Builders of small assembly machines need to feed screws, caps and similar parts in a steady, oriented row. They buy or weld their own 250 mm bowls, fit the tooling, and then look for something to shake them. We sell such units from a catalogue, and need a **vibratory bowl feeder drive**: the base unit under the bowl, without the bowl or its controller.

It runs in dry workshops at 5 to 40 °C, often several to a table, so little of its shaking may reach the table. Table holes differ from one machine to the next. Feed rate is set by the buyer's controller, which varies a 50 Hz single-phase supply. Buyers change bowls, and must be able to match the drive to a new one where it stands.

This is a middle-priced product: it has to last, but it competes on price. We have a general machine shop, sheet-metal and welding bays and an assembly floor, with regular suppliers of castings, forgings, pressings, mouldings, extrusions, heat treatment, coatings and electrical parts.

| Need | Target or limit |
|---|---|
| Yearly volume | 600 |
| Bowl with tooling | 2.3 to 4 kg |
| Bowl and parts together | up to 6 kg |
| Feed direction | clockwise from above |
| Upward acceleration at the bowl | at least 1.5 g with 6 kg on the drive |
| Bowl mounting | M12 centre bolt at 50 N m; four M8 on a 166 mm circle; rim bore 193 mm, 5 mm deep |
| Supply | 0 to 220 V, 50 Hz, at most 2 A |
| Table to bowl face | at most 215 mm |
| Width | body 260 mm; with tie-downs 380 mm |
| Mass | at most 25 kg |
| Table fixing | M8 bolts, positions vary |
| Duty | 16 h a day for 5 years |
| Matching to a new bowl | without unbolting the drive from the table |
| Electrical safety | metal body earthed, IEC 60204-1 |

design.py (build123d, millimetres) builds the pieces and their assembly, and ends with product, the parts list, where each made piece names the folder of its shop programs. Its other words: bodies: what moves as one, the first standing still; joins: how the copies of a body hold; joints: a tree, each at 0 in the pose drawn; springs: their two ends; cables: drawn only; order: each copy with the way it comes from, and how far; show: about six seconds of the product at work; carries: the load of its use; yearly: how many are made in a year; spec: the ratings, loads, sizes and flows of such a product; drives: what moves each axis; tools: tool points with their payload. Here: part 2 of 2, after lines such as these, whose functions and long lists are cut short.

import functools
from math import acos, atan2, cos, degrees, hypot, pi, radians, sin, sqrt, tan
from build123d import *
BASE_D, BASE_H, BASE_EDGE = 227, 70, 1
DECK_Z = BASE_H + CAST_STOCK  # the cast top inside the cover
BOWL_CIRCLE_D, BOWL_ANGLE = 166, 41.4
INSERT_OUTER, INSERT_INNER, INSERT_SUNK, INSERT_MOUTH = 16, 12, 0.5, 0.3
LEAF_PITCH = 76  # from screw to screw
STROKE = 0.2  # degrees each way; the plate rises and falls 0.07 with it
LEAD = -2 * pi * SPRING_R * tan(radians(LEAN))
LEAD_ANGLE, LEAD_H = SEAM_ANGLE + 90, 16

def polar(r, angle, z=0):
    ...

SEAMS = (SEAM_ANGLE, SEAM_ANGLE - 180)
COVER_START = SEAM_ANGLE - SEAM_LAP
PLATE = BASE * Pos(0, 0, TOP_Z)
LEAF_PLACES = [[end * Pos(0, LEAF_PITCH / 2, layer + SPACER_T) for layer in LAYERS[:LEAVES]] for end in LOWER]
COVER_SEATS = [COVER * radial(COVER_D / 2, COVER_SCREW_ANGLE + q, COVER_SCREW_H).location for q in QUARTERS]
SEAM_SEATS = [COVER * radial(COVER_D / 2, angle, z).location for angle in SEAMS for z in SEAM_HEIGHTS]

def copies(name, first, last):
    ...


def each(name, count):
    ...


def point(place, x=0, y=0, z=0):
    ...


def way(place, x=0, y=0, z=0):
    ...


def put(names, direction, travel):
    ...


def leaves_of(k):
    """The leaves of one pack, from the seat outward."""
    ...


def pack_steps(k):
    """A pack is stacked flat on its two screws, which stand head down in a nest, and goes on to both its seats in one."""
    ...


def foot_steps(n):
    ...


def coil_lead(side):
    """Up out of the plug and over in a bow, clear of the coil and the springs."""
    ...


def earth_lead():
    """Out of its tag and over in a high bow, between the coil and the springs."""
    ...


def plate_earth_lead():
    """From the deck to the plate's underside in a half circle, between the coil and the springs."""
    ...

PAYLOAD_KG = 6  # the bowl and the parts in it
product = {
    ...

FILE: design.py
    "joins": [
        ["Coil plug-1", "Bobbin-1", "snap"], ["Centre insert-1", "Top plate-1", "glue"],
        *[[f"Clinch nut-{n}", "Front cover-1" if n <= 2 else "Rear cover-1", "press"] for n in range(1, 5)],
        # The rubber is vulcanised to its steel ends, and lets the base shake by a few hundredths
        *[[f"Isolator rubber-{n}", f"Isolator {end}-{n}", "glue"] for n in range(1, 5) for end in ("stud", "nut")],
    ],
    # The range is the working stroke, at which the controller's top voltage is set: about 195 V with the 3.1 kg bowl.
    # The full 220 V would give 0.26 degrees and 200 MPa; the poles would only meet at 1.8 degrees.
    # There is no thread: the leaning leaves are the only bearing, and guide the plate on this helix
    "joints": [{"name": "twist", "type": "screw", "on": "base", "moves": "plate", "at": point(PLATE), "axis": [0, 0, 1], "pitch": LEAD,
                "range": [-STROKE, STROKE]}],
    # The leaves are straight at rest, and have no preload. Each end lies on a spacer, round its screw.
    "springs": [{"copy": name, "from": ["base", point(place, y=-LEAF_PITCH / 2)], "to": ["plate", point(place, y=LEAF_PITCH / 2)]}
                for k in range(4) for name, place in zip(leaves_of(k), LEAF_PLACES[k])],
    # The pull acts through 19 of lift a radian: 950 N at the peak is 18 N m, and its mean and its swing are half that. The working stroke needs 7.
    # The magnet only pulls, 100 times a second; the springs return the plate and resonance builds the stroke
    "drives": [{"joint": "twist", "by": ["Magnet core-1", "Armature-1"], "rated": 9, "peak": 18, "speed": 126, "brake": False}],
    "tools": [{"on": "Top plate-1", "at": point(PLATE), "payload_kg": PAYLOAD_KG}],
    "carries": [{"on": ["Top plate-1"], "newtons": 10 * PAYLOAD_KG}],
    # Supply: one rail, 0 to 220 V, 50 Hz, 1.1 A, from the feeder's phase-angle controller, which stands apart and holds the 2 A slow fuse,
    # the soft start and the enable input; the host's emergency stop cuts it. Coil and its thermal cut-out: two red 0.75 mm2 leads from the keyed plug.
    # The drive has no brake, encoder, sensor or fan. The covers are earthed through their serrated washers.
    # Earth: one green-yellow lead from a screw of its own in the casting, and a finely stranded one of 0.75 mm2 from the casting to the plate
    "cables": [coil_lead(-1), coil_lead(1), earth_lead(), plate_earth_lead()],
    "order": [
        {"put": ["Base-1"]},
        *[step for n in range(1, 5) for step in foot_steps(n)],
        put(each("Foot washer", 4), (0, 0, 1), 90), put(each("Foot spring washer", 4), (0, 0, 1), 90), put(each("Foot nut", 4), (0, 0, 1), 90),
        # The armature lies on the poles, on a shim as thick as the air gap.
        put(["Magnet core-1", "Bobbin-1", "Coil winding-1", "Coil jacket-1", "Armature-1"], (0, 0, 1), 60),
        put(each("Mount washer", 4), (0, 0, 1), 100), put(each("Mount screw", 4), (0, 0, 1), 110),
        put("Coil plug-1", (0, 0, 1), 50),
        put(each("Earth tag", 2), (0, 0, 1), 60), put(each("Earth washer", 2), (0, 0, 1), 60), put(each("Earth screw", 2), (0, 0, 1), 70),
        put("Lead sleeve-1", (0, 0, 1), 60), put("Cable clip-1", (0, 0, 1), 60),
        put(each("Clip washer", 2), (0, 0, 1), 60), put(each("Clip screw", 2), (0, 0, 1), 70),
        # A setting fixture on the base's turned rim takes the plate by its ears, centred and level, until all four packs are tight.
        # Then the jack screws are run down on the armature, the pull screws lock it, and the shim is drawn out.
        # The plate's earth lead is screwed to it while it stands on edge at the base's rim.
        {"group": "plate", "steps": [{"put": ["Top plate-1"]}, put("Centre insert-1", (0, 0, 1), 35), put(each("Jack screw", 4), (0, 0, -1), 20),
                                     *[put(f"Earth {part}-3", (0, 0, -1), 20) for part in ("tag", "washer", "screw")]]},
        put("@plate", (0, 0, 1), 60),
        *[step for k in (0, 2, 1, 3) for step in pack_steps(k)],
        put(each("Pull screw", 2), (0, 0, 1), 45),
        # The covers go on last, once the gap is set and the springs are tuned: in from the side, then down on the rim.
        {"group": "rear cover", "steps": [{"put": ["Rear cover-1"]}, put(copies("Clinch nut", 3, 4), polar(-1, SEAMS[1]), 15),
                                          put("Grommet-1", polar(1, LEAD_ANGLE), 15)]},
        {"group": "front cover", "steps": [{"put": ["Front cover-1"]}, put(copies("Clinch nut", 1, 2), polar(-1, SEAMS[0]), 15)]},
        *[{"put": [half], "path": [[0, 0, DECK_Z - BASE_H + 0.5], list(polar(130, COVER_START + turn))]}
          for half, turn in (("@rear cover", 90), ("@front cover", -90))],
        *[put(f"{name} {part}-{k + 1}", way(place, z=1), 30)
          for name, places in (("Cover", COVER_SEATS), ("Seam", SEAM_SEATS)) for k, place in enumerate(places) for part in ("washer", "screw")],
    ],
    "show": [{"move": {"twist": side * STROKE}, "seconds": 0.25} for _ in range(12) for side in (1, -1)],
    "spec": {"grams": 18000, "volts": 220, "mates": [["Centre insert-1", f"M{INSERT_INNER}"], ["Top plate-1", f"PCD {BOWL_CIRCLE_D}"]]},
}
